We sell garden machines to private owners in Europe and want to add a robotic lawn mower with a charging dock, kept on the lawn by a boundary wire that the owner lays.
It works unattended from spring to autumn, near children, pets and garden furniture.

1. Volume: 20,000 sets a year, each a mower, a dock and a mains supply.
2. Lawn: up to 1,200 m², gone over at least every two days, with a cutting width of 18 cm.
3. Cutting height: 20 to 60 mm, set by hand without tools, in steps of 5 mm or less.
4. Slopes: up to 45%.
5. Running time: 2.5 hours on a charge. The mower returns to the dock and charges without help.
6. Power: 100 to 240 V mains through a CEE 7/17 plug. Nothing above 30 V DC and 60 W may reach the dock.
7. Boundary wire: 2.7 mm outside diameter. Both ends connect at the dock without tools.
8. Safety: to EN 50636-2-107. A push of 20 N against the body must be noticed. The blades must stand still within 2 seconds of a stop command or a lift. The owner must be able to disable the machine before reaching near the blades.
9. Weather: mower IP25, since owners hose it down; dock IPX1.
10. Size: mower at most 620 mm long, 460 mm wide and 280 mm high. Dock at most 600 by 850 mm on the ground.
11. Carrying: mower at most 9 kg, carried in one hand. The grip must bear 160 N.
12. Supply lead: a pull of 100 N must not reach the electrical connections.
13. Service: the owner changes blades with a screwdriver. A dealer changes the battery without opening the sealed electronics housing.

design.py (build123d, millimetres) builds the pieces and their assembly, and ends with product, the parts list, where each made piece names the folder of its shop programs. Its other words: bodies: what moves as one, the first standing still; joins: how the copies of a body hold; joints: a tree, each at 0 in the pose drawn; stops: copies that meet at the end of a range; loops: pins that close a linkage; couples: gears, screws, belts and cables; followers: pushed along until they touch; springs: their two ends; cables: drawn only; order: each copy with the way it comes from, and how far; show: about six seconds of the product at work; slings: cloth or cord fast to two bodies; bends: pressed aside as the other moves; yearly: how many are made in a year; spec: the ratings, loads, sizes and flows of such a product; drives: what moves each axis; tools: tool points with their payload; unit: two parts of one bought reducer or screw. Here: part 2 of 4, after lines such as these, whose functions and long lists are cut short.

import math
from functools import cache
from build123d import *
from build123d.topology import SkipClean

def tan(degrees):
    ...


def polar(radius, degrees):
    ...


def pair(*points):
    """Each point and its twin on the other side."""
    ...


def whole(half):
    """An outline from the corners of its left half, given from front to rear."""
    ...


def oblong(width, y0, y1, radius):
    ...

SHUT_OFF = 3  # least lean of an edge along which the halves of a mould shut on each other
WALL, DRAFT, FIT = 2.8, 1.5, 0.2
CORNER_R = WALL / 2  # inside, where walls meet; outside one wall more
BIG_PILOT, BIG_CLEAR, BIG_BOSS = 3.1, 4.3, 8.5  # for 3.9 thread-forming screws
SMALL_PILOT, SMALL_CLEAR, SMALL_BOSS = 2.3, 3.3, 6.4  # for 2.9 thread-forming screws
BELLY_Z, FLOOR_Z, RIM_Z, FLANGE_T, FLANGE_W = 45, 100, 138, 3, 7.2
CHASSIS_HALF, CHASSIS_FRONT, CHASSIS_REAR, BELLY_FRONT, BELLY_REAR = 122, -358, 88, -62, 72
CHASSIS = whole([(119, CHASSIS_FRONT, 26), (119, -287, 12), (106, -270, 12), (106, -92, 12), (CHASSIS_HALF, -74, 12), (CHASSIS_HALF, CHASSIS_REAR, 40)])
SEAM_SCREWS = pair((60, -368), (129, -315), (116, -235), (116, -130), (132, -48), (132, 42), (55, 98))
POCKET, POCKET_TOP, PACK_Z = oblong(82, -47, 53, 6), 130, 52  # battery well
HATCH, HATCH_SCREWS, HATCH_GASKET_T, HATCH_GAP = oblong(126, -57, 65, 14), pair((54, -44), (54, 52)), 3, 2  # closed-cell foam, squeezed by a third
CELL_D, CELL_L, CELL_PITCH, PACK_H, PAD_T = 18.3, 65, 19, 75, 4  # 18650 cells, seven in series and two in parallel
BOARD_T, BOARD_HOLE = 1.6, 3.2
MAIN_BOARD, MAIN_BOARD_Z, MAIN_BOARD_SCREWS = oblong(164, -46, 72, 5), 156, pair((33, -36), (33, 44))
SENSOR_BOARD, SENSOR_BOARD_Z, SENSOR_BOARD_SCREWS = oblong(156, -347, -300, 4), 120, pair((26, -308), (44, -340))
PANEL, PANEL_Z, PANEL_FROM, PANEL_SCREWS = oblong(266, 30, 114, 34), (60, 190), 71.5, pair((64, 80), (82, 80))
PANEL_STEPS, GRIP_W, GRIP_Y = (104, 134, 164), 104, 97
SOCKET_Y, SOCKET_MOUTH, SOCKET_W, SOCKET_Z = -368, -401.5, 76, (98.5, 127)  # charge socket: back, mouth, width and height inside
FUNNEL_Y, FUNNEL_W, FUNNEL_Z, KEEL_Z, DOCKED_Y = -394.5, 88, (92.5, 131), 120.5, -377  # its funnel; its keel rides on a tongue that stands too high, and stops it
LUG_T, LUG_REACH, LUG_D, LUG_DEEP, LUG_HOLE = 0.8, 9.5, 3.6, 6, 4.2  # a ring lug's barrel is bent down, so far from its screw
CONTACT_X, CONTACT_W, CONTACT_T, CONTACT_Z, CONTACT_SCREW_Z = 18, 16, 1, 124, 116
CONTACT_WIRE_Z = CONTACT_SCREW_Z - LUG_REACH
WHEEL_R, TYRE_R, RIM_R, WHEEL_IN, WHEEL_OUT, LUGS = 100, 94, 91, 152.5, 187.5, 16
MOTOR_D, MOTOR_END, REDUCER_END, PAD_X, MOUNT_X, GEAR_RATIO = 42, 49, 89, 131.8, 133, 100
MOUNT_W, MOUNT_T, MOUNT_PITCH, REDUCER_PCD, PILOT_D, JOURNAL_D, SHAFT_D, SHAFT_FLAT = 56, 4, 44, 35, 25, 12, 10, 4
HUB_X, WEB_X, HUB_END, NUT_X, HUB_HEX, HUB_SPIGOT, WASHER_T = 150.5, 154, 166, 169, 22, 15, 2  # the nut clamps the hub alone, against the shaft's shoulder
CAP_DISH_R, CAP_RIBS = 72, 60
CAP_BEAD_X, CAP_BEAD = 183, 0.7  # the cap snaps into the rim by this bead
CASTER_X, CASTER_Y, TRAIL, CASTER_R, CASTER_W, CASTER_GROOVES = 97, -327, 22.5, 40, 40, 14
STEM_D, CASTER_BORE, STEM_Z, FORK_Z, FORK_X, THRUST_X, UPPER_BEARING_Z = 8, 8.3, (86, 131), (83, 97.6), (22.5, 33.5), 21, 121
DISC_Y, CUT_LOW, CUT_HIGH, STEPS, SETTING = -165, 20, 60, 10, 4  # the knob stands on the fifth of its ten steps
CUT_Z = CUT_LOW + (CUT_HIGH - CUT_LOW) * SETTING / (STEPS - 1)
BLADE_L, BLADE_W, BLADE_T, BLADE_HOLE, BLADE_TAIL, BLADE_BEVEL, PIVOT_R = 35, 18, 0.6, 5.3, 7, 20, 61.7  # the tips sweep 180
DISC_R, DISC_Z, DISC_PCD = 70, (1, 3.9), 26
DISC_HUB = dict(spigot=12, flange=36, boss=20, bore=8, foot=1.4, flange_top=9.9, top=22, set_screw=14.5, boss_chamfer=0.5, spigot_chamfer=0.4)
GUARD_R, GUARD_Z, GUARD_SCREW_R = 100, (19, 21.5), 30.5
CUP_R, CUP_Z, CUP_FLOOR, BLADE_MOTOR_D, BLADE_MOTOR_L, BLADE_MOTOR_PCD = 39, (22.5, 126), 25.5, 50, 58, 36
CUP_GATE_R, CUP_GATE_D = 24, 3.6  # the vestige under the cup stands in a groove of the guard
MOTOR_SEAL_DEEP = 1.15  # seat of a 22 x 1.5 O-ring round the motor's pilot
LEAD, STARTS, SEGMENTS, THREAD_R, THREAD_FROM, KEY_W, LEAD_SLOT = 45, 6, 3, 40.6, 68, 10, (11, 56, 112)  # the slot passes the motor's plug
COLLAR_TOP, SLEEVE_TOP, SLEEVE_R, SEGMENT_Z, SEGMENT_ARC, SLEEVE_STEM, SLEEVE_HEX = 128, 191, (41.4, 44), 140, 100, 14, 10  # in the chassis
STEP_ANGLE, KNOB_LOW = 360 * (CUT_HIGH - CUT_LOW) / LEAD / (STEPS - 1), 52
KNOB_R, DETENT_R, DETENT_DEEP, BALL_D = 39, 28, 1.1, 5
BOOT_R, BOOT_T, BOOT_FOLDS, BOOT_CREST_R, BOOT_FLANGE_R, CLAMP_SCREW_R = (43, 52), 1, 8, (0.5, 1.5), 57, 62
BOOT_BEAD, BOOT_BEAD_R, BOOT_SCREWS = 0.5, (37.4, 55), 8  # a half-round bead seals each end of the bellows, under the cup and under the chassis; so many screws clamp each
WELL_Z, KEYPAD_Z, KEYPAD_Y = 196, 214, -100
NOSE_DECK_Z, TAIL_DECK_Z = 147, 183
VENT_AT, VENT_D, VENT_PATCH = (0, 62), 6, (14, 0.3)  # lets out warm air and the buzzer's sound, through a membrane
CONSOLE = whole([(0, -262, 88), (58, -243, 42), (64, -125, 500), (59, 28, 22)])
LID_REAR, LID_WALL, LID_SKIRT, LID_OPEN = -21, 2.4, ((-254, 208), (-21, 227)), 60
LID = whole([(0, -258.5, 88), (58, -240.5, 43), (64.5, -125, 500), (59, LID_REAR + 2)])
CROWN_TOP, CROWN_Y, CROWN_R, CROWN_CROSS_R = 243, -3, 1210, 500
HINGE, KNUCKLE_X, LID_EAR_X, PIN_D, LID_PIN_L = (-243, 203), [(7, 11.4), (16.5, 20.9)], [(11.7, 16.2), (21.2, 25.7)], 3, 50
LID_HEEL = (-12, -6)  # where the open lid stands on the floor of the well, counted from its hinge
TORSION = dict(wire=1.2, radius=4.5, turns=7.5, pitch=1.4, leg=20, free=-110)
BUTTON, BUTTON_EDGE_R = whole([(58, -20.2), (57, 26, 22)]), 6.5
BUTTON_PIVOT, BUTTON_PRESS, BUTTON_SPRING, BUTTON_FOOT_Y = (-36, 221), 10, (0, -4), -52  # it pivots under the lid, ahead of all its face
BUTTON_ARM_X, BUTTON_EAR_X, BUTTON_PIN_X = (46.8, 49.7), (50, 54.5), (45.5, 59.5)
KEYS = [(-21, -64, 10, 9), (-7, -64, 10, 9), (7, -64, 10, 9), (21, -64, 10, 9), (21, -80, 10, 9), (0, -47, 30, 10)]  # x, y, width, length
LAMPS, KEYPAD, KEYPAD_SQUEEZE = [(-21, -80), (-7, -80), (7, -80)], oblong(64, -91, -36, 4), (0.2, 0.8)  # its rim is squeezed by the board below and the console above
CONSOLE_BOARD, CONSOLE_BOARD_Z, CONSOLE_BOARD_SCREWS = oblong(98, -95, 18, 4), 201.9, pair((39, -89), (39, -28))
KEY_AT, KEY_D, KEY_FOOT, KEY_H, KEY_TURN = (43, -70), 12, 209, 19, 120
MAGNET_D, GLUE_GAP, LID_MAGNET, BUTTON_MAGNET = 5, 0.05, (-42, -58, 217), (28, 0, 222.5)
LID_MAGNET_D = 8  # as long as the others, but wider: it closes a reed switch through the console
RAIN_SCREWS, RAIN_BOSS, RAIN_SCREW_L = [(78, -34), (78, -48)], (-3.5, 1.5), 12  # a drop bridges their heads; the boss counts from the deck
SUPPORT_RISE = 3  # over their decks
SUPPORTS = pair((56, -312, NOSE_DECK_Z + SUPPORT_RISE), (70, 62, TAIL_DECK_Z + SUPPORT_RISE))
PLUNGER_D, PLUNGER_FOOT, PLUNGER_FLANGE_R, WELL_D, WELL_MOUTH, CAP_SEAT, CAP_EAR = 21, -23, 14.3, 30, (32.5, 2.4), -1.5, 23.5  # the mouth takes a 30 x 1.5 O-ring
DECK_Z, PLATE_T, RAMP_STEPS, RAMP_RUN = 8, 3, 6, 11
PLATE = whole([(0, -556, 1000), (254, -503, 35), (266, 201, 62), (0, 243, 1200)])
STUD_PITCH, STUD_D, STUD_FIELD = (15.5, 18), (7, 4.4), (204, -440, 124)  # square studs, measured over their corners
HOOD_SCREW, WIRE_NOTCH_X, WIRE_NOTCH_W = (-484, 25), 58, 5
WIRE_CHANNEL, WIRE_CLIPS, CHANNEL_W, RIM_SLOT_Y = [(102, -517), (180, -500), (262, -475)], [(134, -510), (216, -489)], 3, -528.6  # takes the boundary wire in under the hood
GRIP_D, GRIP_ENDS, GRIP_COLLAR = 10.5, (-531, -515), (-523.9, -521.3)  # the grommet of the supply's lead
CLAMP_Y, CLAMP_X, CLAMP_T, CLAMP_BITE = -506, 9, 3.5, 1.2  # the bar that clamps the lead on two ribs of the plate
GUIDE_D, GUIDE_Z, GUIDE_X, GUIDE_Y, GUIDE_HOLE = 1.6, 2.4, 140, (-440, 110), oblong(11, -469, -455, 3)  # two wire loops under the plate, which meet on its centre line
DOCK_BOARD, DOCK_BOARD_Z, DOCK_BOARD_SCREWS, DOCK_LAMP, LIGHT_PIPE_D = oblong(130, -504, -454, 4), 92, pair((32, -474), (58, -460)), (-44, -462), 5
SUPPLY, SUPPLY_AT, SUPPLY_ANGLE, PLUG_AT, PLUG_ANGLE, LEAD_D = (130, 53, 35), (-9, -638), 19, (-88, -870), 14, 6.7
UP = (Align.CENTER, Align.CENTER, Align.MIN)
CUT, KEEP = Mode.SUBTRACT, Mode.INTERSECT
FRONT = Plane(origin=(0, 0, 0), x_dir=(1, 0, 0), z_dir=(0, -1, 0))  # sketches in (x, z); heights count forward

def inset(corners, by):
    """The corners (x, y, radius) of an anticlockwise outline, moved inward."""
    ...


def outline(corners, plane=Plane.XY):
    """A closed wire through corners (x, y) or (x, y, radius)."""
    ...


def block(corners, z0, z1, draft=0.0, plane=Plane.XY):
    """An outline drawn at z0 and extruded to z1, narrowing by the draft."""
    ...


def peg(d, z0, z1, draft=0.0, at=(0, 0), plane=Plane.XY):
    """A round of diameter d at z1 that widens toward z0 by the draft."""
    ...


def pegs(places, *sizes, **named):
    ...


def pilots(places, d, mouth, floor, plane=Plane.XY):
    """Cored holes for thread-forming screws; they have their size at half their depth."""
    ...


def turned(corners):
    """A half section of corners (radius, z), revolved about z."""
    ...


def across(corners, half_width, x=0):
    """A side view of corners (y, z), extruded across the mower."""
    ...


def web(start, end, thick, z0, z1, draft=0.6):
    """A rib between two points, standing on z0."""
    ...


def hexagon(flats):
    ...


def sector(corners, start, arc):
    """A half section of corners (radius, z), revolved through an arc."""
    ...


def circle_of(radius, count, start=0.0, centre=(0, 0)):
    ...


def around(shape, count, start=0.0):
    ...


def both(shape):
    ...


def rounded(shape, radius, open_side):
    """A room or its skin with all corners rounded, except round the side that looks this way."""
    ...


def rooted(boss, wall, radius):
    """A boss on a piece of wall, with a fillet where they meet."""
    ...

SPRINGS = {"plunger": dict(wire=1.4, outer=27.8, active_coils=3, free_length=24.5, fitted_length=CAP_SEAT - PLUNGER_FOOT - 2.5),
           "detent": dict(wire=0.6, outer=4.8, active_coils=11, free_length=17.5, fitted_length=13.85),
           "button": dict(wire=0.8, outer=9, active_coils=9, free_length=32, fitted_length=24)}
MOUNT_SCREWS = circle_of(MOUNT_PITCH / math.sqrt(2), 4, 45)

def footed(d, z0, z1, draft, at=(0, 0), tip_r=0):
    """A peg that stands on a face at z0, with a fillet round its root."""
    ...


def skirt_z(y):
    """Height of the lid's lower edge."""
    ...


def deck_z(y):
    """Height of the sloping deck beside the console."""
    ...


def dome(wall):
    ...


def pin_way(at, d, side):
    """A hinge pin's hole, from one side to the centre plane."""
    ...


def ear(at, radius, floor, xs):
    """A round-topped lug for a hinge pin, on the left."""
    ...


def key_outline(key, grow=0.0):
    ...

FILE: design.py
@cache
def make_upper_chassis():
    knob, keypad_under = (0, DISC_Y), KEYPAD_Z - WALL
    rim = [(-280, 150), (50, 150), (50, KEYPAD_Z), (LID_REAR - 0.5, KEYPAD_Z), (LID_REAR - 1, skirt_z(LID_REAR) - 0.4), (-220, skirt_z(-220) - 0.3), (-230, WELL_Z), (-280, WELL_Z)]
    floors = [(-280, 150), (50, 150), (50, KEYPAD_Z), (KEYPAD_Y, KEYPAD_Z, 5), (KEYPAD_Y - 0.5, WELL_Z, 2), (-280, WELL_Z)]
    with BuildPart() as chassis:
        add(dome(0))
        add(block(inset(CHASSIS, -FLANGE_W), RIM_Z, RIM_Z + FLANGE_T))
        fillet(chassis.edges(Select.NEW).group_by(Axis.Z)[-1], CORNER_R)
        add(pegs(SEAM_SCREWS, BIG_BOSS + 1, RIM_Z, RIM_Z + FLANGE_T))
        add(block(CONSOLE, 176, 232, 2) & across(rim, 80))
        fillet(chassis.edges(Select.NEW), CORNER_R)
        add(rounded(block(inset(CONSOLE, 4), 232, WELL_Z - 1, 1) - across(floors, 80), CORNER_R, (0, 0, 1)), mode=CUT)
        add([dome(WALL), rounded(block(inset(CONSOLE, WALL - 0.2), 170, 232, 2) & across(inset(floors, WALL), 80), CORNER_R, (0, 0, -1))], mode=CUT)
        # sealed wells of the cover supports, their rims above the deck
        for x, y, z in SUPPORTS:
            ears, rim_z, (mouth, deep) = [(x - CAP_EAR, y), (x + CAP_EAR, y)], z + CAP_SEAT, WELL_MOUTH
            add([footed(WELL_D + 4, z - SUPPORT_RISE - WALL, z + PLUNGER_FOOT - 2.4, 1, (x, y), CORNER_R + 2), *pegs(ears, SMALL_BOSS, rim_z - 2.5, rim_z - 10.5, 1)])
            add([peg(WELL_D + 6.4, rim_z - 2.5, rim_z, at=(x, y)), *pegs(ears, SMALL_BOSS + 1, rim_z - 2.5, rim_z)])
            well = [(0, PLUNGER_FOOT), (WELL_D / 2 - 0.25, PLUNGER_FOOT, CORNER_R), (WELL_D / 2, CAP_SEAT - deep), (mouth / 2, CAP_SEAT - deep), (mouth / 2, CAP_SEAT - 0.4), (mouth / 2 + 0.3, CAP_SEAT), (0, CAP_SEAT)]
            add([Pos(x, y, z) * turned(well), *pilots(ears, SMALL_PILOT, rim_z, rim_z - 8.5)], mode=CUT)
        # knob: sealed bush, detent dimples, end stop and index mark
        add(peg(22, WELL_Z - 1, SLEEVE_TOP + FIT, 1, knob))
        add([peg(SLEEVE_STEM + 2 * FIT, SLEEVE_TOP, WELL_Z, at=knob), peg(SLEEVE_STEM + 3.3, WELL_Z - 2.5, WELL_Z, at=knob)], mode=CUT)
        with Locations(*[(x, DISC_Y + y, WELL_Z + BALL_D / 2 - DETENT_DEEP + 0.5) for x, y in (polar(DETENT_R, KNOB_LOW - k * STEP_ANGLE) for k in range(STEPS))]):
            Sphere(BALL_D / 2 + 0.5, rotation=(90, 0, 0), mode=CUT)
        gap = 360 - STEP_ANGLE * (STEPS - 1)
        lug, lug_d = circle_of(DETENT_R, 1, KNOB_LOW + gap / 2, knob), 4 * DETENT_R * math.sin(math.radians(gap / 4)) - 9.1
        add(pegs(lug, lug_d, WELL_Z - 1, WELL_Z + 3))
        add([*pegs(lug, lug_d - 4, WELL_Z, WELL_Z + 3), web((0, DISC_Y + KNOB_R + 2), (0, DISC_Y + KNOB_R + 9), 1.5, WELL_Z + 1, WELL_Z - 0.5, 0)], mode=CUT)
        # hinges of lid and stop button, and the seats of their springs
        add([*[twin for xs in LID_EAR_X for twin in both(ear(HINGE, 4.4, WELL_Z, xs))], *both(ear(BUTTON_PIVOT, 4.4, KEYPAD_Z, BUTTON_EAR_X))])
        ribs = [web((sum(xs) / 2, -270), (sum(xs) / 2, HINGE[0] + 27), 2.2, WELL_Z - 1, WELL_Z - WALL - 10) for xs in LID_EAR_X]
        add([twin for rib in ribs for twin in both(rib & block(inset(CONSOLE, WALL / 2), 176, 232, 2))])
        add(web((-9, HINGE[0] + 17), (9, HINGE[0] + 17), 3, WELL_Z - 1, HINGE[1] - TORSION["radius"] - TORSION["wire"] / 2, 0))
        add([pin_way(at, PIN_D - 0.02, side) for at in (HINGE, BUTTON_PIVOT) for side in (1, -1)], mode=CUT)
        add(peg(7, KEYPAD_Z - 1, KEYPAD_Z + 3, at=BUTTON_SPRING))
        add(peg(4, KEYPAD_Z, KEYPAD_Z + 3, at=BUTTON_SPRING), mode=CUT)
        # keypad, safety key and rain sensor
        add([*pegs(CONSOLE_BOARD_SCREWS, SMALL_BOSS, keypad_under + 1, CONSOLE_BOARD_Z + BOARD_T, 1), footed(KEY_D + 4, keypad_under, KEY_FOOT - 2, 1, KEY_AT), footed(KEY_D + 4, KEYPAD_Z, KEYPAD_Z + 6, 1, KEY_AT)])
        add([peg(9.5, deck_z(y) - 1.4, deck_z(y) + end, 1, (x, y)) for x, y in RAIN_SCREWS for end in RAIN_BOSS])
        add([*[block(key_outline(key, 0.3), keypad_under - 1, KEYPAD_Z + 1) for key in KEYS], *pegs(LAMPS, 4.2, keypad_under - 1, KEYPAD_Z + 1), peg(KEY_D, KEYPAD_Z + 7, KEY_FOOT, 0.5, KEY_AT),
             *pilots(CONSOLE_BOARD_SCREWS, SMALL_PILOT, CONSOLE_BOARD_Z, CONSOLE_BOARD_Z + BOARD_T + 8.7), *pegs(RAIN_SCREWS, BIG_CLEAR, 185, 205), *pegs(SEAM_SCREWS, BIG_CLEAR, RIM_Z, RIM_Z + FLANGE_T)], mode=CUT)
        add([web(KEY_AT, circle_of(KEY_D, 1, KEY_TURN, KEY_AT)[0], 2.6, KEYPAD_Z + 7, KEYPAD_Z + 2, 1), peg(VENT_D, TAIL_DECK_Z + 1, TAIL_DECK_Z - WALL - 1, 1, VENT_AT)], mode=CUT)
    return chassis.part


def crown(lower=0.0):
    """All that lies under the face that lid and stop button share."""
    top, half = CROWN_TOP - lower, 80
    edge, face = top - half ** 2 / (2 * CROWN_CROSS_R), Plane.XZ.offset(-CROWN_Y)
    section = Face(face.from_local_coords(Wire([Edge.make_three_point_arc((half, edge), (0, top), (-half, edge)), *Wire.make_polygon([(-half, edge), (-half, 170), (half, 170), (half, edge)], close=False).edges()])))
    axis = Axis((0, CROWN_Y, CROWN_TOP - CROWN_R), (1, 0, 0))
    return Solid.revolve(section.rotate(axis, -3), 18, axis)


def crowned(corners, z0, lower, radius, open_end):
    """A drafted outline under the crown, its top edge rounded except at one end."""
    with BuildPart() as shape:
        add(block(corners, z0, CROWN_TOP + 5, 3))
        add(crown(lower), mode=KEEP)
        top = max(shape.faces(), key=lambda face: face.center().Z)
        fillet([edge for edge in top.edges() if edge.bounding_box().size.Y > 2 or abs(edge.center().Y - open_end) > 8], radius)
    return shape.part


def catch_line():
    """The back of the lid's tab. It lies under the stop button's front edge, on the arc that this edge follows"""
    y, z = BUTTON_PIVOT
    edge = CROWN_TOP - LID_WALL - 0.1
    reach = math.hypot(BUTTON[0][1] + (edge - KEYPAD_Z) * tan(3) - y, edge - z) - 0.25
    return [(y + polar(reach, angle)[0], z + polar(reach, angle)[1]) for angle in (47, 40.5)]


def make_lid():
    y, z = HINGE
    heel = [(y + polar(reach, -LID_OPEN)[0] + polar(WELL_Z - z, 90 - LID_OPEN)[0], z + polar(reach, -LID_OPEN)[1] + polar(WELL_Z - z, 90 - LID_OPEN)[1]) for reach in LID_HEEL]
    top = CROWN_TOP + 1
    with BuildPart() as lid:
        add(crowned(LID, z, 0, 4.5, LID_REAR))
        add(rounded(crowned(inset(LID, LID_WALL), z, LID_WALL, 2.2, LID_REAR), LID_WALL / 2, (0, 0, -1)), mode=CUT)
        add(across([(-270, 190), (0, 190), (0, skirt_z(0)), (-270, skirt_z(-270))], 80), mode=CUT)
        # four knuckles and the bar between them end in the heel; ribs lead a hand's force from them into the lid
        knuckle = across([*heel, (y - 4.3, z - 4.4, 4.1), (y + 6, z - 4.4, 5), (y + 22, z + 24), (heel[0][0], z + 24)], 80)
        knuckles = [knuckle & web((x0 - 0.2, y), (x1 + 0.2, y), 60, z + 24, z - 5, 0.5) for x0, x1 in KNUCKLE_X]
        bar = across([*heel, (y - 7.8, heel[1][1]), (y - 7.4, z + 24), (heel[0][0], z + 24)], sum(KNUCKLE_X[0]) / 2)
        spine = across([(y + 8, z + 2), (DISC_Y - KNOB_R, WELL_Z + 23.5), (-110, CROWN_TOP - 9), (-110, top), (y + 8, top)], 80)
        ribs = [spine & web((sum(xs) / 2, y), (sum(xs) / 2, -100), 2.2, top, z, 0.5) for xs in KNUCKLE_X]
        spring_rib = web((-sum(KNUCKLE_X[0]) / 2, y + 17), (sum(KNUCKLE_X[0]) / 2, y + 17), 2.2, z + 24, z + TORSION["radius"] + TORSION["wire"] / 2)
        key_rib = web((KEY_AT[0] - 7, KEY_AT[1]), (KEY_AT[0] + 7, KEY_AT[1]), 1.6, top, KEY_FOOT + KEY_H + 1)  # keeps the safety key in
        room = crowned(inset(LID, LID_WALL / 2), z + 5, LID_WALL / 2, 3.3, LID_REAR) + block(inset(LID, 0.5), z + 5.6, z - 6, 1)
        add([twin for feature in knuckles + ribs for twin in both(feature & room)])
        add([feature & room for feature in (bar, spring_rib, key_rib, peg(LID_MAGNET_D + 3.2, CROWN_TOP, LID_MAGNET[2], 0.6, LID_MAGNET))])
        root, tip = catch_line()
        add(across([(LID_REAR - 1.5, tip[1] - 5), (LID_REAR + 1, tip[1] - 5), (tip[0], tip[1] - 0.6), tip, root, (LID_REAR - 1.5, root[1] + 0.1)], 10))
        add([pin_way(HINGE, PIN_D + 0.25, 1), pin_way(HINGE, PIN_D + 0.25, -1), magnet_seat(LID_MAGNET, 13, LID_MAGNET_D)], mode=CUT)
    return lid.part


def magnet_seat(at, cored, d=MAGNET_D):
    """A magnet's seat in the lower end of a boss, and the coring above it."""
    r = d / 2 + GLUE_GAP
    return Pos(*at) * turned([(0, 0), (r + 0.3, 0), (r, 0.4), (r, MAGNET_D), (r - 0.5, MAGNET_D), (r - 0.6, MAGNET_D + cored), (0, MAGNET_D + cored)])


def button_edge():
    """The stop button's lower edge: it rests on the feet of its arms, and its walls land flat when it is pressed."""
    y, z = BUTTON_PIVOT
    rocker = y + (z - KEYPAD_Z) * tan(BUTTON_PRESS / 2)
    return [(BUTTON_FOOT_Y - 10, KEYPAD_Z + 0.05), (rocker, KEYPAD_Z + 0.05), (50, KEYPAD_Z + 0.05 + (50 - rocker) * tan(BUTTON_PRESS))]


def button_plan():
    return block(BUTTON, KEYPAD_Z, CROWN_TOP + 5, 3)


def button_arm():
    """Reaches forward under the lid, and runs on as a rib under the button's face"""
    (y, z), (x0, x1), front = BUTTON_PIVOT, BUTTON_ARM_X, BUTTON[0][1]
    side = across([(BUTTON_FOOT_Y, KEYPAD_Z), (front + 5, KEYPAD_Z), (front + 5, z + 4.4), (y - 3, z + 4.4, 4), (BUTTON_FOOT_Y + 0.2, KEYPAD_Z + 3.5)], 80)
    arm = (side & web((x0, y), (x1, y), 60, KEYPAD_Z, z + 5)) - button_plan()
    return [arm, web((x0, front + 6), (x1, front + 6), 24, CROWN_TOP - LID_WALL - 1, KEYPAD_Z) & button_plan() & crown(LID_WALL / 2)]


def make_stop_button():
    front = BUTTON[0][1]
    with BuildPart() as button, SkipClean():
        add(crowned(BUTTON, KEYPAD_Z, 0, BUTTON_EDGE_R, front))
        room = [(x, y - 6 * (y < 0), *r) for x, y, *r in inset(BUTTON, LID_WALL)]
        add(crowned(room, KEYPAD_Z, LID_WALL, BUTTON_EDGE_R - LID_WALL, room[0][1]), mode=CUT)
        add([twin for part in button_arm() for twin in both(part)])
        add(web(*pair((sum(BUTTON_ARM_X) / 2, front + 7)), 1.5, CROWN_TOP, CROWN_TOP - 12) & crown(LID_WALL / 2))  # stiffens the edge that holds the lid
        add(across([*button_edge(), (50, 200), (button_edge()[0][0], 200)], 80), mode=CUT)
        seat = KEYPAD_Z + SPRINGS["button"]["fitted_length"]
        add([peg(10, CROWN_TOP - 1.2, seat, 2, BUTTON_SPRING), peg(6.6, seat, seat - 3, 5, BUTTON_SPRING), peg(MAGNET_D + 3.2, CROWN_TOP - 2.2, BUTTON_MAGNET[2], 0.6, BUTTON_MAGNET)])
        add([pin_way(BUTTON_PIVOT, PIN_D + 0.25, 1), pin_way(BUTTON_PIVOT, PIN_D + 0.25, -1), magnet_seat(BUTTON_MAGNET, 12), peg(3.6, seat - 3, seat + 2, 1, BUTTON_SPRING)], mode=CUT)
    return button.part


def make_lid_spring():
    """A torsion spring about z; both legs point along +x."""
    r, leg, high = TORSION["radius"], TORSION["leg"], TORSION["turns"] * TORSION["pitch"]
    with BuildPart() as spring:
        with BuildLine() as wire:
            winding = Helix(TORSION["pitch"], high, r, mode=Mode.PRIVATE).rotate(Axis.Z, 90)
            add(winding)
            for end in (winding @ 0, winding @ 1):
                Line(end, end + Vector(leg, 0, 0))
        with BuildSketch(Plane((leg, r, 0), z_dir=(-1, 0, 0))):
            Circle(TORSION["wire"] / 2)
        sweep(path=wire.wire(), transition=Transition.TRANSFORMED)
    return spring.part


def make_keypad():
    top, board = KEYPAD_Z - WALL, CONSOLE_BOARD_Z + BOARD_T
    with BuildPart() as keypad:
        add(block(KEYPAD, board - KEYPAD_SQUEEZE[0], top, 1))
        add(block(inset(KEYPAD, 1.6), board - 1, top - 1, 1), mode=CUT)
        add(block(inset(KEYPAD, 0.3), top, top + KEYPAD_SQUEEZE[1], 10) - block(inset(KEYPAD, 1.7), top + KEYPAD_SQUEEZE[1], top, 10))  # sealing bead
        add([*[block(key_outline(key), top - 0.5, KEYPAD_Z + 2, 2) for key in KEYS], *pegs(LAMPS, 4, top - 0.5, KEYPAD_Z + 0.4, 1)])
        add(pegs(KEYS, 3.5, top - 0.5, board + 5.3, 3))  # stands just clear of its switch
    return keypad.part


def make_safety_key():
    """Stands on its tip; the flag points along +x."""
    flag = [(-6.6, -6.6, 6), (28, -10, 4), (28, 10, 4), (-6.6, 6.6, 6)]
    with BuildPart() as key:
        add(peg(KEY_D - 0.3, 15, 0, 0.5))
        add(block(flag, 15, KEY_H, 2))
        add(web((5, 0), (9.5, 0), 2, 15, KEYPAD_Z + 3 - KEY_FOOT))  # lies in the socket's slot, so that the flag cannot swing
        add([block([(10, -3, 1.5), (23, -5, 1.5), (23, 5, 1.5), (10, 3, 1.5)], 20, 14, 1), magnet_seat((0, 0, 0), 2), peg(7, 20, 9.5, 1)], mode=CUT)
    return key.part


def grip_notch():
    return block(oblong(GRIP_W, 60, GRIP_Y, 7), PANEL_Z[0] - 1, PANEL_Z[0] + 18, SHUT_OFF)


def panel_front():
    """The rear panel's open front from the side."""
    return [(PANEL_FROM + (z - PANEL_Z[0]) * tan(SHUT_OFF), z) for z in (40, 210)]


def make_rear_panel():
    low, high = PANEL_Z
    levels = [high, *PANEL_STEPS[::-1], low]

    def body(wall):
        tiers = [block(inset(PANEL, wall + 0.7 * k + (high - top) * tan(0.8)), top, foot + wall * (foot == low), 0.8) for k, (top, foot) in enumerate(zip(levels, levels[1:]))]
        return tiers[0].fuse(*tiers[1:])
    with BuildPart() as panel:
        add(body(0))
        add(body(WALL), mode=CUT)
        add(across([(0, 40), *panel_front(), (0, 210)], 150), mode=CUT)
        add(pegs(PANEL_SCREWS, 13, low + 1, FLOOR_Z, 1))
        # ribs tie the bosses to the back, and bear on the chassis when the mower hangs from its handle
        reach, lean = RIM_Z - 2 * FLANGE_T - 1, [CHASSIS_REAR + FIT - (RIM_Z - z) * tan(DRAFT) for z in (FLOOR_Z, RIM_Z)]
        side = across([(60, low), (120, low), (120, RIM_Z), (lean[1], RIM_Z), (lean[0], FLOOR_Z - 0.5), (60, FLOOR_Z - 0.5)], 150)
        add([web((x, y + 5), (x, PANEL[1][1]), 2.8, low + 1, reach, 0.55) & side & body(WALL / 2) for x, y in PANEL_SCREWS])
        add(block(oblong(GRIP_W + 5, 73, GRIP_Y + 2.6, 9), low + 1, low + 16, SHUT_OFF) & Solid.make_box(200, 40, 40, Plane((-100, 82, low))))  # the handle's finger edge
        add([web((x, GRIP_Y + 1), (x, PANEL[1][1] - 5.2), 1.9, low + 1, low + 13) for x in range(-45, 46, 10)])
        add([grip_notch(), *pegs(PANEL_SCREWS, 8.6, low - 1, FLOOR_Z - 3, 1), *pegs(PANEL_SCREWS, BIG_CLEAR, FLOOR_Z - 4, FLOOR_Z)], mode=CUT)
    return panel.part


def make_battery_hatch():
    top = BELLY_Z - HATCH_GAP
    with BuildPart() as hatch:
        add(block(HATCH, top, top - WALL))
        # a deep rim locates it in the well, and with its ribs carries the pack
        add(block(inset(POCKET, 0.4), top, PACK_Z, 1.2) - block(inset(POCKET, 2.4), PACK_Z, top, 1.2))
        add([*both(web((13, POCKET[0][1] + 1.6), (13, POCKET[1][1] - 1.6), 1.9, top, PACK_Z)), *[web((1.6 - POCKET[0][0], y), (POCKET[0][0] - 1.6, y), 1.9, top, PACK_Z) for y in (-27, -7, 13, 33)]])
        add(pegs(HATCH_SCREWS, 7.6, top, BELLY_Z))  # limit the gasket's squeeze
        with Locations(*[(x, y, BELLY_Z) for x, y in HATCH_SCREWS]):
            Hole(BIG_CLEAR / 2)
    return hatch.part


HATCH_GASKET = (oblong(96, -54, 60, 12), inset(POCKET, 0.3))  # outer and inner edge
BATTERY_PAD = oblong(34, -22, 38, 4)  # sticks on the pack, and the roof of the well squeezes it by a quarter


def make_hatch_gasket():
    with BuildPart() as gasket:
        add(block(HATCH_GASKET[0], 0, HATCH_GASKET_T))
        add(block(HATCH_GASKET[1], 0, HATCH_GASKET_T), mode=CUT)
    return gasket.part


def make_battery_pad():
    with BuildPart() as pad:
        add(block(BATTERY_PAD, 0, PAD_T))
    return pad.part


def make_charge_socket():
    low, high = SOCKET_Z
    room, mouth = oblong(SOCKET_W, low, high, 6), oblong(FUNNEL_W, *FUNNEL_Z, 10)
    back, throat = -SOCKET_Y + 2.5, -FUNNEL_Y

    def funnel(wall, start):
        sections = [(inset(room, -wall), start), (inset(room, -wall - 0.5), throat - wall / 3), (inset(mouth, -wall), -SOCKET_MOUTH)]
        body = Solid.make_loft([outline(corners, FRONT.offset(at)) for corners, at in sections], ruled=True)
        return body.fillet(1.2 + wall, body.faces().sort_by(Axis.Y)[-1].edges())
    keel = across([(SOCKET_Y, low - 3), (DOCKED_Y, low - 3), (DOCKED_Y, KEEL_Z), (FUNNEL_Y + 4, KEEL_Z + 0.2), (SOCKET_MOUTH + 0.5, FUNNEL_Z[1]), (SOCKET_MOUTH + 0.5, FUNNEL_Z[1] + 3), (SOCKET_Y, high + 3)], 5)
    with BuildPart() as socket:
        add(funnel(2.4, -SOCKET_Y))
        add(funnel(0, back), mode=CUT)
        add(keel & block(oblong(2.4, low - 9, high + 9, 0), back - 1, -SOCKET_MOUTH, 0.55, FRONT) & funnel(1.2, back - 1.2))
        fillet([edge for edge in socket.edges(Select.NEW) if edge.bounding_box().size.X < 1], 1)
        for x in (CONTACT_X - 5, CONTACT_X + 5):  # ribs behind the contacts
            add(both(block([(x - 1, CONTACT_Z + CONTACT_T), (x + 1, CONTACT_Z + CONTACT_T), (x + 1, high + 1.5), (x - 1, high + 1.5)], back + 3, throat, 0.5, FRONT)))
            add(both(block([(x - 1, CONTACT_Z + CONTACT_T), (x + 1, CONTACT_Z + CONTACT_T), (x + 1, high + 1.5), (x - 1, high + 1.5)], back - 1, back + 3, plane=FRONT)))
        add([*pegs(pair((CONTACT_X, CONTACT_SCREW_Z)), BIG_CLEAR, -SOCKET_Y, back, plane=FRONT), *pegs(pair((CONTACT_X, CONTACT_WIRE_Z)), LUG_HOLE, -SOCKET_Y, back, plane=FRONT)], mode=CUT)
    return socket.part


CONTACT_LEGS, CONTACT_LIP, CONTACT_BEND_R = (CONTACT_Z + CONTACT_T - 110.5, 26), (5, 38), 1  # outside lengths: on the back wall, under the roof; the lead-in's length and angle


def make_charge_contact():
    """An angle of brass; its corner lies on the x axis, the short leg hangs down and the long one points forward, to a lip."""
    (down, forward), (lip, angle), t = CONTACT_LEGS, CONTACT_LIP, CONTACT_T
    tip, through = (-forward - polar(lip, angle)[0], polar(lip, angle)[1]), polar(t, 270 - angle)
    with BuildPart() as contact:
        add(across([(0, -down), (0, 0, CONTACT_BEND_R + t), (-forward, 0, CONTACT_BEND_R), tip, (tip[0] + through[0], tip[1] + through[1]), (-forward - t * tan(angle / 2), -t, CONTACT_BEND_R + t),
                    (-t, -t, CONTACT_BEND_R), (-t, -down)], CONTACT_W / 2))
        add(peg(BIG_CLEAR, -1, 2, at=(0, CONTACT_SCREW_Z - CONTACT_Z - t), plane=FRONT), mode=CUT)
    return contact.part


def board(corners, screws):
    with BuildPart() as bare:
        add(block(corners, 0, BOARD_T))
        with Locations(*screws):
            Hole(BOARD_HOLE / 2)
    return bare.part


def make_main_board():
    with BuildPart() as bare:
        add(board(MAIN_BOARD, MAIN_BOARD_SCREWS))
        for at, ways in ((BATTERY_SOCKET, BATTERY_WAYS), (BLADE_SOCKET, LONG)):
            with Locations(at), GridLocations(POWER_WAY, 0, ways, 1):
                Hole(POST_HOLE / 2)
    return bare.part


def make_sensor_board():
    return board(SENSOR_BOARD, SENSOR_BOARD_SCREWS)


def make_console_board():
    return board(CONSOLE_BOARD, CONSOLE_BOARD_SCREWS)


def make_dock_board():
    return board(DOCK_BOARD, DOCK_BOARD_SCREWS)


# ---------------------------------------------------------------- drive wheels and casters
REDUCER_SCREWS = circle_of(REDUCER_PCD / 2, 4)
MOUNT = oblong(MOUNT_W, -MOUNT_W / 2, MOUNT_W / 2, 6)
MOUNT_GASKET_T, MOUNT_GASKET_D, SEAL_X = 1.5, (MOTOR_D + 0.4, MOTOR_D + 10), MOUNT_X + MOUNT_T + 5  # the gasket is squeezed by a fifth
HUB_D, HUB_CORNERS, HUB_BORE = 36, [(*corner, 1) for corner in hexagon(HUB_HEX)], (SHAFT_D + 0.1, SHAFT_FLAT + 0.05)

def make_motor_mount():
    face = MOUNT_X + MOUNT_T
    with BuildPart() as mount:
        add(block(MOUNT, MOUNT_X, face, 1))
        add([peg(26.2, face, SEAL_X + 7.4, 0.6), *pegs(MOUNT_SCREWS, 7.6, MOUNT_X, PAD_X, 3)])  # the collars bear on the chassis
        add([web((x * 0.4, y * 0.4), (x * 0.82, y * 0.82), 2, face, face + 6) for x, y in MOUNT_SCREWS])
        add(turned([(0, MOUNT_X), (PILOT_D / 2 + 0.1, MOUNT_X), (PILOT_D / 2 + 0.1, MOUNT_X + 1.7), (9.3, MOUNT_X + 1.7), (9.3, face), (10.47, face), (10.47, SEAL_X - 0.4), (10.7, SEAL_X),
                    (10.92, SEAL_X), (11, SEAL_X + 6.9), (11.4, SEAL_X + 7.4), (0, SEAL_X + 7.4)]), mode=CUT)  # reducer pilot, 6801 bearing, 12 x 22 x 7 seal
        add([*pegs(MOUNT_SCREWS, BIG_CLEAR, PAD_X, face, 0.6), *pegs(REDUCER_SCREWS, 4.5, MOUNT_X, face)], mode=CUT)
    return mount.part


def make_mount_gasket():
    bore, outside = MOUNT_GASKET_D
    with BuildPart() as gasket:
        Cylinder(outside / 2, MOUNT_GASKET_T, align=UP)
        Hole(bore / 2)
    return gasket.part


def flatted(d, flat, z0, z1):
    """A round with one flat, so far from its axis on +x."""
    return peg(d, z0, z1) - web((flat, 0), (d, 0), 2 * d, z0, z1, 0)


def make_wheel_hub():
    with BuildPart() as hub:
        add(peg(HUB_D, HUB_X, WEB_X))
        add(block(HUB_CORNERS, WEB_X, HUB_END))
        add(peg(HUB_SPIGOT, HUB_END, NUT_X))
        add(flatted(*HUB_BORE, HUB_X, NUT_X), mode=CUT)
    return hub.part


WHEEL_MID = (WHEEL_IN + WHEEL_OUT) / 2
RIM_LINE = [(RIM_R - 0.4, WHEEL_IN), (RIM_R, WHEEL_MID), (RIM_R - 0.4, WHEEL_OUT)]
RIM_BORE = RIM_R - 3
WHEEL_DRAINS = circle_of(RIM_BORE - 7, 3, 15)  # the cap is pushed off through them


def make_wheel():
    back = WEB_X + 2.6
    with BuildPart() as wheel:
        add(turned([(0, WEB_X), (RIM_BORE - 1, WEB_X), (RIM_BORE - 0.4, WHEEL_IN), *RIM_LINE, (RIM_BORE + 0.8, WHEEL_OUT), (RIM_BORE + 0.05, WHEEL_OUT - 1.5), (RIM_BORE, CAP_BEAD_X + 1.4),
                    (RIM_BORE + CAP_BEAD + 0.1, CAP_BEAD_X + 0.6), (RIM_BORE + CAP_BEAD + 0.1, CAP_BEAD_X - 0.6), (RIM_BORE, CAP_BEAD_X - 2.2), (RIM_BORE - 0.35, back), (0, back)]))
        add(block([(*corner, 3.5) for corner in hexagon(HUB_HEX + 6)], back, NUT_X, 0.6))
        add(around(web((13, 0), (RIM_BORE + 1, 0), 1.9, back, NUT_X - 1), 6) + around(web((45, 0), (RIM_BORE + 1, 0), 1.9, back, NUT_X - 1), 6, 30))
        add(turned([(44, back), (46, back), (45.85, NUT_X - 1), (44.15, NUT_X - 1)]))
        add([block([(*corner, 0.8) for corner in hexagon(HUB_HEX + 0.35)], WEB_X, HUB_END, 0.5), peg(HUB_SPIGOT + 0.3, HUB_END, NUT_X), *pegs(WHEEL_DRAINS, 8, WEB_X, back)], mode=CUT)
    return wheel.part


def make_tyre():
    lug = [(TYRE_R - 1, -4.5), (WHEEL_R, -2.4, 1), (WHEEL_R, 2.4, 1), (TYRE_R - 1, 4.5)]
    with BuildPart() as tyre:
        add(turned([*RIM_LINE[::-1], (TYRE_R - 0.4, WHEEL_IN), (TYRE_R, WHEEL_MID), (TYRE_R - 0.4, WHEEL_OUT)]))
        add(around(block(lug, WHEEL_MID, WHEEL_OUT, 0.5), LUGS, -90) + around(block(lug, WHEEL_MID, WHEEL_IN, 0.5), LUGS, -90 + 180 / LUGS))
    return tyre.part


def make_wheel_cap():
    face, dish, wall = WHEEL_OUT + 4, WHEEL_OUT - 1.5, 2
    tongue = [(-30, -20, 12), (CAP_DISH_R + 8, -40), (CAP_DISH_R + 8, 40), (-30, 20, 12)]
    badge = [(-12, -12, 4), (68, -24, 5), (68, 24, 5), (-12, 12, 4)]
    with BuildPart() as cap:
        add(turned([(0, dish - wall), (34, dish - wall), (CAP_DISH_R - 5, face - wall - 1.6), (CAP_DISH_R, face - wall), (RIM_BORE - 6, face - wall), (RIM_BORE - 2.1, face - wall - 1.5, wall / 2), (RIM_BORE - 1.9, CAP_BEAD_X - 2.6),
                    (RIM_BORE - 0.4, CAP_BEAD_X - 2.6), (RIM_BORE + CAP_BEAD, CAP_BEAD_X - 0.4), (RIM_BORE + CAP_BEAD, CAP_BEAD_X + 0.5), (RIM_BORE - 0.1, CAP_BEAD_X + 1.3), (RIM_BORE - 0.05, WHEEL_OUT),
                    (RIM_R - 1.2, WHEEL_OUT), (RIM_R - 1.3, WHEEL_OUT + 1.4), (RIM_BORE - 5, face), (CAP_DISH_R, face), (CAP_DISH_R - 5, face - 1.6), (34, dish), (0, dish)]))
        rib = block([(36, dish - 0.6), (CAP_DISH_R - 9, face - 3), (CAP_DISH_R - 9, face - 1.6), (36, dish + 1.2)], -0.7, 0.7, plane=Plane.XZ)
        add([rib.rotate(Axis.Z, 360 * k / CAP_RIBS) for k in range(7, CAP_RIBS - 6)])
        raised = turned([(0, dish - 1), (34, dish - 1), (CAP_DISH_R - 5, face - 2.6), (CAP_DISH_R + 1, face - 1), (CAP_DISH_R + 1, face), (0, face)])
        add(rooted(block(tongue, dish - 1, face, 20), peg(3 * CAP_DISH_R, dish - wall, dish), wall / 2) & raised)
        add([rounded(block(inset(tongue, wall - 0.3), dish - wall - 0.1, face - wall, 20), wall / 2, (0, 0, -1)) & peg(2 * CAP_DISH_R, dish - 3, face), block(badge, face + 0.1, face - 0.7, 30)], mode=CUT)
    return cap.part


def make_caster_fork():
    """One-armed. The stem stands on the z axis, and the wheel trails toward +y."""
    (low, high), (inner, outer) = FORK_Z, FORK_X
    arm = [(TRAIL - 14, CASTER_R - 10, 9.5), (TRAIL + 13, CASTER_R - 10, 9.5), (8.6, high - 0.1, 3), (-8.6, high - 0.1, 3), (-8.6, low - 4, 10)]
    bridge = oblong(16, low, high - 0.5, 0.8)
    with BuildPart() as fork:
        add(block(arm, outer, inner, 1, Plane.YZ))
        add(block(bridge, inner + 1, 0, 0.6, Plane.YZ))
        add(peg(14.4, low + 0.4, high - 0.9))
        add([block(inset(arm, 2.6), outer, inner + 3, 1, Plane.YZ), block(oblong(10.4, low + 2.8, high - 3.3, 1), inner + 4, 7, 1, Plane.YZ)], mode=CUT)
        add([peg(12.6, inner + 2, outer, 1, (TRAIL, CASTER_R), Plane.YZ), peg(13, inner, THRUST_X, 1, (TRAIL, CASTER_R), Plane.YZ)])  # its collar keeps the wheel's rim off the arm
        add(block([(-3.5, 66), (20.5, 66), (20, 68), (-4, 68)], inner + 2, outer - 1, 0.6, Plane.YZ))
        add([peg(STEM_D - 0.04, STEM_Z[0], high), peg(STEM_D - 0.04, outer, THRUST_X, at=(TRAIL, CASTER_R), plane=Plane.YZ)], mode=CUT)
    return fork.part


def make_caster_wheel():
    half, r, bore = CASTER_W / 2, CASTER_R, CASTER_BORE / 2
    with BuildPart() as wheel:
        add(turned([(bore, -half + 2.2), (7.6, -half + 2.2), (7.7, -half), (r - 3, -half, 2.5), (r - 0.4, -half + 3, 4), (r, 0), (r - 0.4, half - 3, 4), (r - 1.8, half), (r - 3.2, half), (r - 4, -half + 4), (r - 5.4, -half + 2.6),
                    (10, -half + 2.6), (7.3, -half + 5), (6.8, half + 0.6), (bore + 0.4, half + 0.6), (bore, half + 0.2)]))
        add(around(web((6, 0), (r - 2, 0), 2, -half + 2, half - 4, 0.5), 6))
        groove = [(r - 1.1, -0.7), (r + 1, -1.6), (r + 1, 1.6), (r - 1.1, 0.7)]
        add([cut for end in (half, -half) for cut in around(block(groove, 0, end, -0.6), CASTER_GROOVES, 180 / CASTER_GROOVES + 90)], mode=CUT)
        add(pegs(circle_of(24, 3, 30), 6, -half - 1, -half + 1), mode=CUT)
    return wheel.part


CLIP_GROOVE_D, CLIP_GROOVE_W, CLIP_T, CLIP_Z = 7, 1, 0.9, UPPER_BEARING_Z + 7.1  # DIN 6799 7
STEM_LINE = [(STEM_D / 2 - 0.5, STEM_Z[0]), (STEM_D / 2, STEM_Z[0] + 1), (STEM_D / 2, FLOOR_Z - 2), (5.9, FLOOR_Z - 2), (5.9, FLOOR_Z), (STEM_D / 2, FLOOR_Z), (STEM_D / 2, CLIP_Z), (CLIP_GROOVE_D / 2, CLIP_Z),
             (CLIP_GROOVE_D / 2, CLIP_Z + CLIP_GROOVE_W), (STEM_D / 2, CLIP_Z + CLIP_GROOVE_W), (STEM_D / 2, STEM_Z[1] - 0.5), (STEM_D / 2 - 0.5, STEM_Z[1])]
AXLE_HEAD, AXLE_CLIP_X = (-CASTER_W / 2, -CASTER_W / 2 + 2), FORK_X[1] + 0.1
AXLE_LINE = [(6.5, AXLE_HEAD[0]), (7, AXLE_HEAD[0] + 0.5), (7, AXLE_HEAD[1]), (STEM_D / 2, AXLE_HEAD[1]), (STEM_D / 2, AXLE_CLIP_X), (CLIP_GROOVE_D / 2, AXLE_CLIP_X), (CLIP_GROOVE_D / 2, AXLE_CLIP_X + CLIP_GROOVE_W),
             (STEM_D / 2, AXLE_CLIP_X + CLIP_GROOVE_W), (STEM_D / 2, AXLE_CLIP_X + 2.5), (STEM_D / 2 - 0.5, AXLE_CLIP_X + 3)]


def spindle(line):
    with BuildPart() as shaft:
        with BuildSketch(Plane.XZ):
            Polygon((0, line[0][1]), *line, (0, line[-1][1]), align=None)
        revolve(axis=Axis.Z)
    return shaft.part


def make_caster_stem():
    return spindle(STEM_LINE)


def make_caster_axle():
    return spindle(AXLE_LINE)


# ---------------------------------------------------------------- cutting unit
BLADE_MOTOR_SCREWS, GUARD_SCREWS, DISC_SCREWS = circle_of(BLADE_MOTOR_PCD / 2, 4), circle_of(GUARD_SCREW_R, BOOT_SCREWS, 180 / BOOT_SCREWS), circle_of(DISC_PCD / 2, 3, 60)
PIVOTS = circle_of(PIVOT_R, 4)
FLANK, TOOTH, MASTER = tan(20), 0.9, 0.6  # half the width of the sleeve's thread at its crest; one segment and one groove are wider, so that the sleeve starts one way only


def helical(inner, outer, start, arc, z):
    """A length of thread; inner and outer are its section's (radius, half width), z its height at the start."""
    count = math.ceil(arc / 10)
    section = [(inner[0], -inner[1]), (outer[0], -outer[1]), (outer[0], outer[1]), (inner[0], inner[1])]
    return Solid.make_loft([Pos(0, 0, z + LEAD * arc * k / count / 360) * outline(section, Plane.XZ).rotate(Axis.Z, start + arc * k / count) for k in range(count + 1)])


def cup_room():
    return rounded(peg(2 * CUP_R - 6.2, CUP_Z[1] + 30, CUP_FLOOR, 0.5), CORNER_R, (0, 0, 1))


def lead_slot():
    wide, low, high = LEAD_SLOT
    return block(oblong(wide, low, high, 3), -30, -80, plane=FRONT)


@cache
def make_motor_cup():
    pitch, (low, high) = LEAD / STARTS, CUP_Z
    crest = pitch / 2 - TOOTH - 0.2 - (THREAD_R - CUP_R - 0.3) * FLANK
    groove = SEGMENT_Z - CUT_LOW - LEAD * KNOB_LOW / 360  # where a groove passes +x
    flat = CUP_R * 0.87
    flats = block(whole([(0, -flat), (CUP_R + 10, 1 - flat), (CUP_R + 10, flat - 1), (0, flat)]), low, high)
    with BuildPart() as cup:
        add(peg(2 * CUP_R, low, high))
        # the thread runs out on flats at the mould's parting, and is broken by a keyway on each side
        for start in (7, 113, 187, 293):
            first = (groove + pitch / 2 + LEAD * start / 360 - THREAD_FROM) % pitch + THREAD_FROM
            for z in [first + k * pitch for k in range(8) if first + k * pitch < high - 2]:
                aside = {0: MASTER / 2, STARTS - 1: -MASTER / 2}.get((z - groove - LEAD * start / 360) // pitch % STARTS, 0)
                half = crest - abs(aside)
                add(helical((CUP_R - 0.5, half + (THREAD_R - CUP_R + 0.5) * FLANK), (THREAD_R, half), start, 60, z + aside) & flats)
        add([web((side * (CUP_R - 2), y), (side * (THREAD_R - 0.3), y), 2.4, low + 8, THREAD_FROM - 4, 0) for side in (1, -1) for y in (KEY_W / 2 + 1.2, -KEY_W / 2 - 1.2)])
        add([cup_room(), lead_slot()], mode=CUT)
        add(pegs(GUARD_SCREWS, BIG_BOSS - 0.5, CUP_FLOOR - 1, low + 12.5, 1))
        add([peg(22.2, low, CUP_FLOOR), peg(26, CUP_FLOOR - MOTOR_SEAL_DEEP, CUP_FLOOR), *pegs(BLADE_MOTOR_SCREWS, 4.5, low, CUP_FLOOR), *pilots(GUARD_SCREWS, BIG_PILOT, low, low + 10.5)], mode=CUT)
    return cup.part


def segment_window():
    """The way of the mould's blade, down to the first thread segment of the sleeve."""
    top, inner, outer = SLEEVE_TOP + 30, CUP_R - 0.2, SLEEVE_R[0] + 0.05
    high = top - COLLAR_TOP
    ring = turned([(inner, COLLAR_TOP), (outer, COLLAR_TOP), (outer + high * tan(0.8), top), (inner - high * tan(SHUT_OFF), top)])
    blade = ring & block([(0, 0), polar(2 * outer, -SEGMENT_ARC / 2), polar(2 * outer, SEGMENT_ARC / 2)], COLLAR_TOP, top, -SHUT_OFF)
    below = helical((CUP_R - 3, 15), (SLEEVE_R[1] + 3, 15), -SEGMENT_ARC / 2 - 10, SEGMENT_ARC + 20, SEGMENT_Z - 15 - LEAD * (SEGMENT_ARC / 2 + 10) / 360)
    return blade - below


def keyed(flats):
    """A hexagon whose corner on +x is cut off: the knob goes on one way only."""
    (corner, _), cut = hexagon(flats)[0], 1.3
    return [(corner - cut, cut * tan(60)), *hexagon(flats)[1:], (corner - cut, -cut * tan(60))]


@cache
def make_height_sleeve():
    bore, outside = SLEEVE_R[0], SLEEVE_R[1] + 0.5
    lean, under = (SLEEVE_TOP - COLLAR_TOP) * tan(0.65), SLEEVE_TOP - 2.6
    with BuildPart() as sleeve:
        add(turned([(bore, COLLAR_TOP), (outside, COLLAR_TOP), (outside - lean, SLEEVE_TOP), (SLEEVE_STEM / 2, SLEEVE_TOP), (SLEEVE_STEM / 2, WELL_Z + 1.2), (SLEEVE_STEM / 2 - 0.8, WELL_Z + 2), (0, WELL_Z + 2),
                    (0, SLEEVE_TOP + 2), (4, SLEEVE_TOP + 2), (4.2, under), (bore - lean, under)]))
        add(around(segment_window(), SEGMENTS), mode=CUT)
        for k, half in enumerate([TOOTH + MASTER] + [TOOTH] * (SEGMENTS - 1)):
            segment = helical((CUP_R + 0.3, half), (bore + 0.8, half + (bore + 0.5 - CUP_R) * FLANK), -SEGMENT_ARC / 2 + 1, SEGMENT_ARC - 2, SEGMENT_Z - LEAD * (SEGMENT_ARC / 2 - 1) / 360)
            add(segment.rotate(Axis.Z, 360 * k / SEGMENTS))
        add(block(keyed(SLEEVE_HEX), WELL_Z + 2, WELL_Z + 10, 0.5))
        add(pilots([(0, 0)], BIG_PILOT, WELL_Z + 10, WELL_Z - 1), mode=CUT)
    return sleeve.part


def make_height_knob():
    """Stands on the floor of its well; the detent lies on +x."""
    grip = [(-KNOB_R + 2, -8, 4), (0, -11.5, 60), (KNOB_R - 2, -8, 4), (KNOB_R - 2, 8, 4), (0, 11.5, 60), (-KNOB_R + 2, 8, 4)]
    dial, top, wall = 8, 22, 2.2
    with BuildPart() as knob:
        add(turned([(0, 1), (KNOB_R, 1), (KNOB_R - 0.3, dial, 1), (0, dial)]))
        add(block(grip, dial, top, 3))
        fillet(knob.edges().group_by(Axis.Z)[-1], 2)
        add([peg(2 * (KNOB_R - wall - 0.2), 1, dial - wall, 2), block(inset(grip, wall - 0.1), dial - wall, top - wall, 3)], mode=CUT)
        add([peg(18, top - 1, FIT, 1), peg(9, top - 1, 0.6, 0.5, (DETENT_R, 0)), web((DETENT_R, -7.3), (DETENT_R, 7.3), 1.8, top - 1.8, dial - wall + 0.5)])
        add([turned([(0, 0), (SLEEVE_STEM / 2 + 0.15, 0), (SLEEVE_STEM / 2 + 0.15, 2), (BIG_CLEAR / 2, 2), (BIG_CLEAR / 2, 13), (6, 13), (6.3, top), (0, top)]),
             block(keyed(SLEEVE_HEX + 0.2), 2, 10, 0.5)], mode=CUT)
        bore, grip_r = BALL_D / 2 + 0.1, SPRINGS["detent"]["outer"] / 2 - 0.04  # the bore's end grips the spring's last coil, and its mouth finds the ball
        add(Pos(DETENT_R, 0) * turned([(0, 0), (bore + 1, 0), (bore + 0.14, 1.1), (bore, 14.5), (grip_r, 15.8), (grip_r, 17), (0, 17)]), mode=CUT)
        ticks = [web((KNOB_R - 8, 0), (KNOB_R - 2, 0), 1.2, dial + 1, dial - 0.5, 0).rotate(Axis.Z, 90 - KNOB_LOW + k * STEP_ANGLE) for k in range(STEPS)]
        add([tick - block(inset(grip, -0.8), 0, top) for tick in ticks if abs(tick.center().Y) > 11], mode=CUT)
    return knob.part


def boot_line():
    """The inner line of the motor's bellows, from its lip under the cup to its flange under the chassis."""
    low, high = GUARD_Z[1] + BOOT_T, FLOOR_Z - CUT_Z - BOOT_T
    inner, outer = BOOT_R
    return [(inner, low), *[((outer - 0.6, inner)[k % 2], low + 1.5 + (high - low - 3) * (k + 1) / BOOT_FOLDS, BOOT_CREST_R[k % 2]) for k in range(BOOT_FOLDS - 1)], (inner, high - 1.5), (inner, high)]


def make_motor_bellows():
    line = boot_line()
    low, high, inner = line[0][1], line[-1][1], BOOT_R[0]
    with BuildPart() as bellows:
        folds = [(r + 2.2, z, sum(BOOT_CREST_R) - crest) for r, z, crest in line[1:-2]]
        add(turned([(CUP_R - 3.3, low - BOOT_T), (inner + 1.4, low - BOOT_T), (inner + 1.4, low), *folds, (inner + 2.2, high - 1.5), (inner + 2.2, high), (BOOT_FLANGE_R, high), (BOOT_FLANGE_R, high + BOOT_T),
                    (inner, high + BOOT_T), *line[-2::-1], (CUP_R - 3.3, low)]))
        for radius, z in zip(BOOT_BEAD_R, (low, high + BOOT_T)):
            with Locations((0, 0, z)):
                Torus(radius, BOOT_BEAD)
    return bellows.part


def make_bellows_ring():
    """Hangs from z = 0."""
    with BuildPart() as ring:
        add(turned([(BOOT_R[1] + 1, -4), (CLAMP_SCREW_R + 4.5, -4), (CLAMP_SCREW_R + 4.6, 0), (BOOT_FLANGE_R + 0.4, 0), (BOOT_FLANGE_R + 0.4, -BOOT_T), (BOOT_R[1] + 1, -BOOT_T)]))
        with PolarLocations(CLAMP_SCREW_R, BOOT_SCREWS, 180 / BOOT_SCREWS):
            Hole(BIG_CLEAR / 2)
    return ring.part


def make_guard():
    low, high = GUARD_Z
    with BuildPart() as guard:
        add(turned([(0, low), (GUARD_R, low), (GUARD_R - 0.1, high + 3), (GUARD_R - 2, high + 3), (GUARD_R - 2.1, high), (CUP_R - 3.6, high), (CUP_R - 3.6, CUP_Z[0]), (0, CUP_Z[0])]))
        skirt = [(GUARD_R - 2.3, -3), (GUARD_R - 0.3, -3), (GUARD_R, low), (GUARD_R - 2.6, low)]
        add([sector(skirt, -48, 96), sector(skirt, 132, 96)])  # keeps feet and fingers from the blades
        add(around(web((BOOT_R[1] + 4, 0), (GUARD_R - 1, 0), 1.6, high, high + 3, 0), 16))
        add(turned([(BOOT_R[1] + 3, high), (BOOT_R[1] + 4.8, high), (BOOT_R[1] + 4.8, high + 3), (BOOT_R[1] + 3, high + 3)]))
        add([peg(DISC_HUB["boss"] + 1.6, low, CUP_Z[0]), *pegs(BLADE_MOTOR_SCREWS, 9, low, CUP_Z[0]), *pegs(GUARD_SCREWS, BIG_CLEAR, low, CUP_Z[0])], mode=CUT)
        reach = CUP_GATE_D / 2 + 0.6
        add(turned([(CUP_GATE_R - reach, high), (CUP_GATE_R + reach, high), (CUP_GATE_R + reach + 0.2, CUP_Z[0]), (CUP_GATE_R - reach - 0.2, CUP_Z[0])]), mode=CUT)
    return guard.part


def make_disc():
    low, high = DISC_Z
    with BuildPart() as disc:
        add(turned([(DISC_HUB["spigot"] / 2 + 0.05, low), (20, low), (21, low - 3.4), (23.5, low - 3.4), (26, low), (DISC_R, low), (DISC_R - 0.2, high + 5), (DISC_R - 2.2, high + 5), (DISC_R - 2.4, high),
                    (DISC_HUB["spigot"] / 2 + 0.05, high)]))
        add(pegs(PIVOTS, 10.5, high, low + 9.5, 1))
        add(around(web((DISC_HUB["flange"] / 2 + 2, 0), (DISC_R - 1, 0), 1.8, high, high + 4), 8))
        add([*pegs(PIVOTS, 5, low, low + 7.4), *pegs(DISC_SCREWS, 4.5, low, high)], mode=CUT)
    return disc.part


def make_disc_hub():
    size, seat = DISC_HUB, DISC_Z[1]
    spigot, flange, boss = size["spigot"] / 2, size["flange"] / 2, size["boss"] / 2
    lead_in, edge = size["spigot_chamfer"], size["boss_chamfer"]
    with BuildPart() as hub:
        with BuildSketch(Plane.XZ):
            Polygon((0, size["foot"]), (spigot - lead_in, size["foot"]), (spigot, size["foot"] + lead_in), (spigot, seat), (flange, seat), (flange, size["flange_top"]), (boss, size["flange_top"]),
                    (boss, size["top"] - edge), (boss - edge, size["top"]), (0, size["top"]), align=None)
        revolve(axis=Axis.Z)
        Hole(size["bore"] / 2)
        add([*pegs(DISC_SCREWS, 4, seat, size["flange_top"]), peg(4, 0, boss, at=(0, size["set_screw"]), plane=Plane.YZ)], mode=CUT)
    return hub.part


BLADE = [(-BLADE_TAIL, -BLADE_W / 2, 1), (BLADE_L - BLADE_TAIL, -BLADE_W / 2, 1), (BLADE_L - BLADE_TAIL, BLADE_W / 2, 1), (-BLADE_TAIL, BLADE_W / 2, 1)]


def make_blade():
    land = BLADE_W / 2 - BLADE_T / tan(BLADE_BEVEL)
    with BuildPart() as blade:
        add(block(BLADE, 0, BLADE_T))
        add(across(whole([(BLADE_W / 2, 0), (land, BLADE_T)]), BLADE_L), mode=KEEP)  # both long edges cut
        Hole(BLADE_HOLE / 2)
    return blade.part


# ---------------------------------------------------------------- dock
def ramp_outline(step):
    """The plate's outline at one of the ramp's ridges."""
    return [(x, y - RAMP_RUN * step * (y > 0), r) for x, y, r in inset(PLATE, 1.2 * step)]


@cache
def studs():
    (dx, dy), (half, front, rear) = STUD_PITCH, STUD_FIELD
    places = [(i * dx, (j + i % 2 / 2) * dy) for i in range(-20, 21) for j in range(-32, 12)]
    return [(x, y) for x, y in places if abs(x) < half and front < y < rear - 0.6 * max(abs(x) - 160, 0) and (abs(x) > 112 or y > -402)]


def rim_slots():
    """For the supply's lead, and for boundary wire that comes from behind."""
    return [block([(x + cx, cy) for cx, cy, _ in oblong(wide, -545, RIM_SLOT_Y, 0)], DECK_Z + 1, -1, 1) for x, wide in ((0, GRIP_D + 2), *pair((WIRE_NOTCH_X, WIRE_NOTCH_W)))]


def wire_channel(wide, z0, z1):
    """A band along the left channel, which goes round a tab at each clip."""
    band = block([(x, y - wide / 2) for x, y in WIRE_CHANNEL] + [(x, y + wide / 2) for x, y in WIRE_CHANNEL[::-1]], z0, z1)
    places = [Pos(*at) * Rot(0, 0, 15) for at in WIRE_CLIPS]
    return band.fuse(*[at * block(oblong(15 + wide, -3.5 - wide / 2, 0, 0), z0, z1) for at in places]) - [at * block(oblong(15 - wide, wide / 2 - 3.5, 8, 0), z0, z1) for at in places]


def guide_notches():
    """The guide loops' wire is pressed into these notches of the ribs."""
    (front, rear), top = GUIDE_Y, GUIDE_Z + GUIDE_D / 2
    runs = [((20, front), (GUIDE_X, front)), ((GUIDE_X, front + 20), (GUIDE_X, rear - 20)), ((20, rear), (GUIDE_X, rear))]
    return [web((0, front), (0, rear), 2 * GUIDE_D + 0.1, 0, top), *[twin for run in runs for twin in both(web(*run, GUIDE_D + 0.1, 0, top))]]


LEAD_Z = DECK_Z + GRIP_D / 2
CLAMP_Z, CORD_SCREWS = LEAD_Z + LEAD_D / 2 - CLAMP_BITE, pair((CLAMP_X, CLAMP_Y))
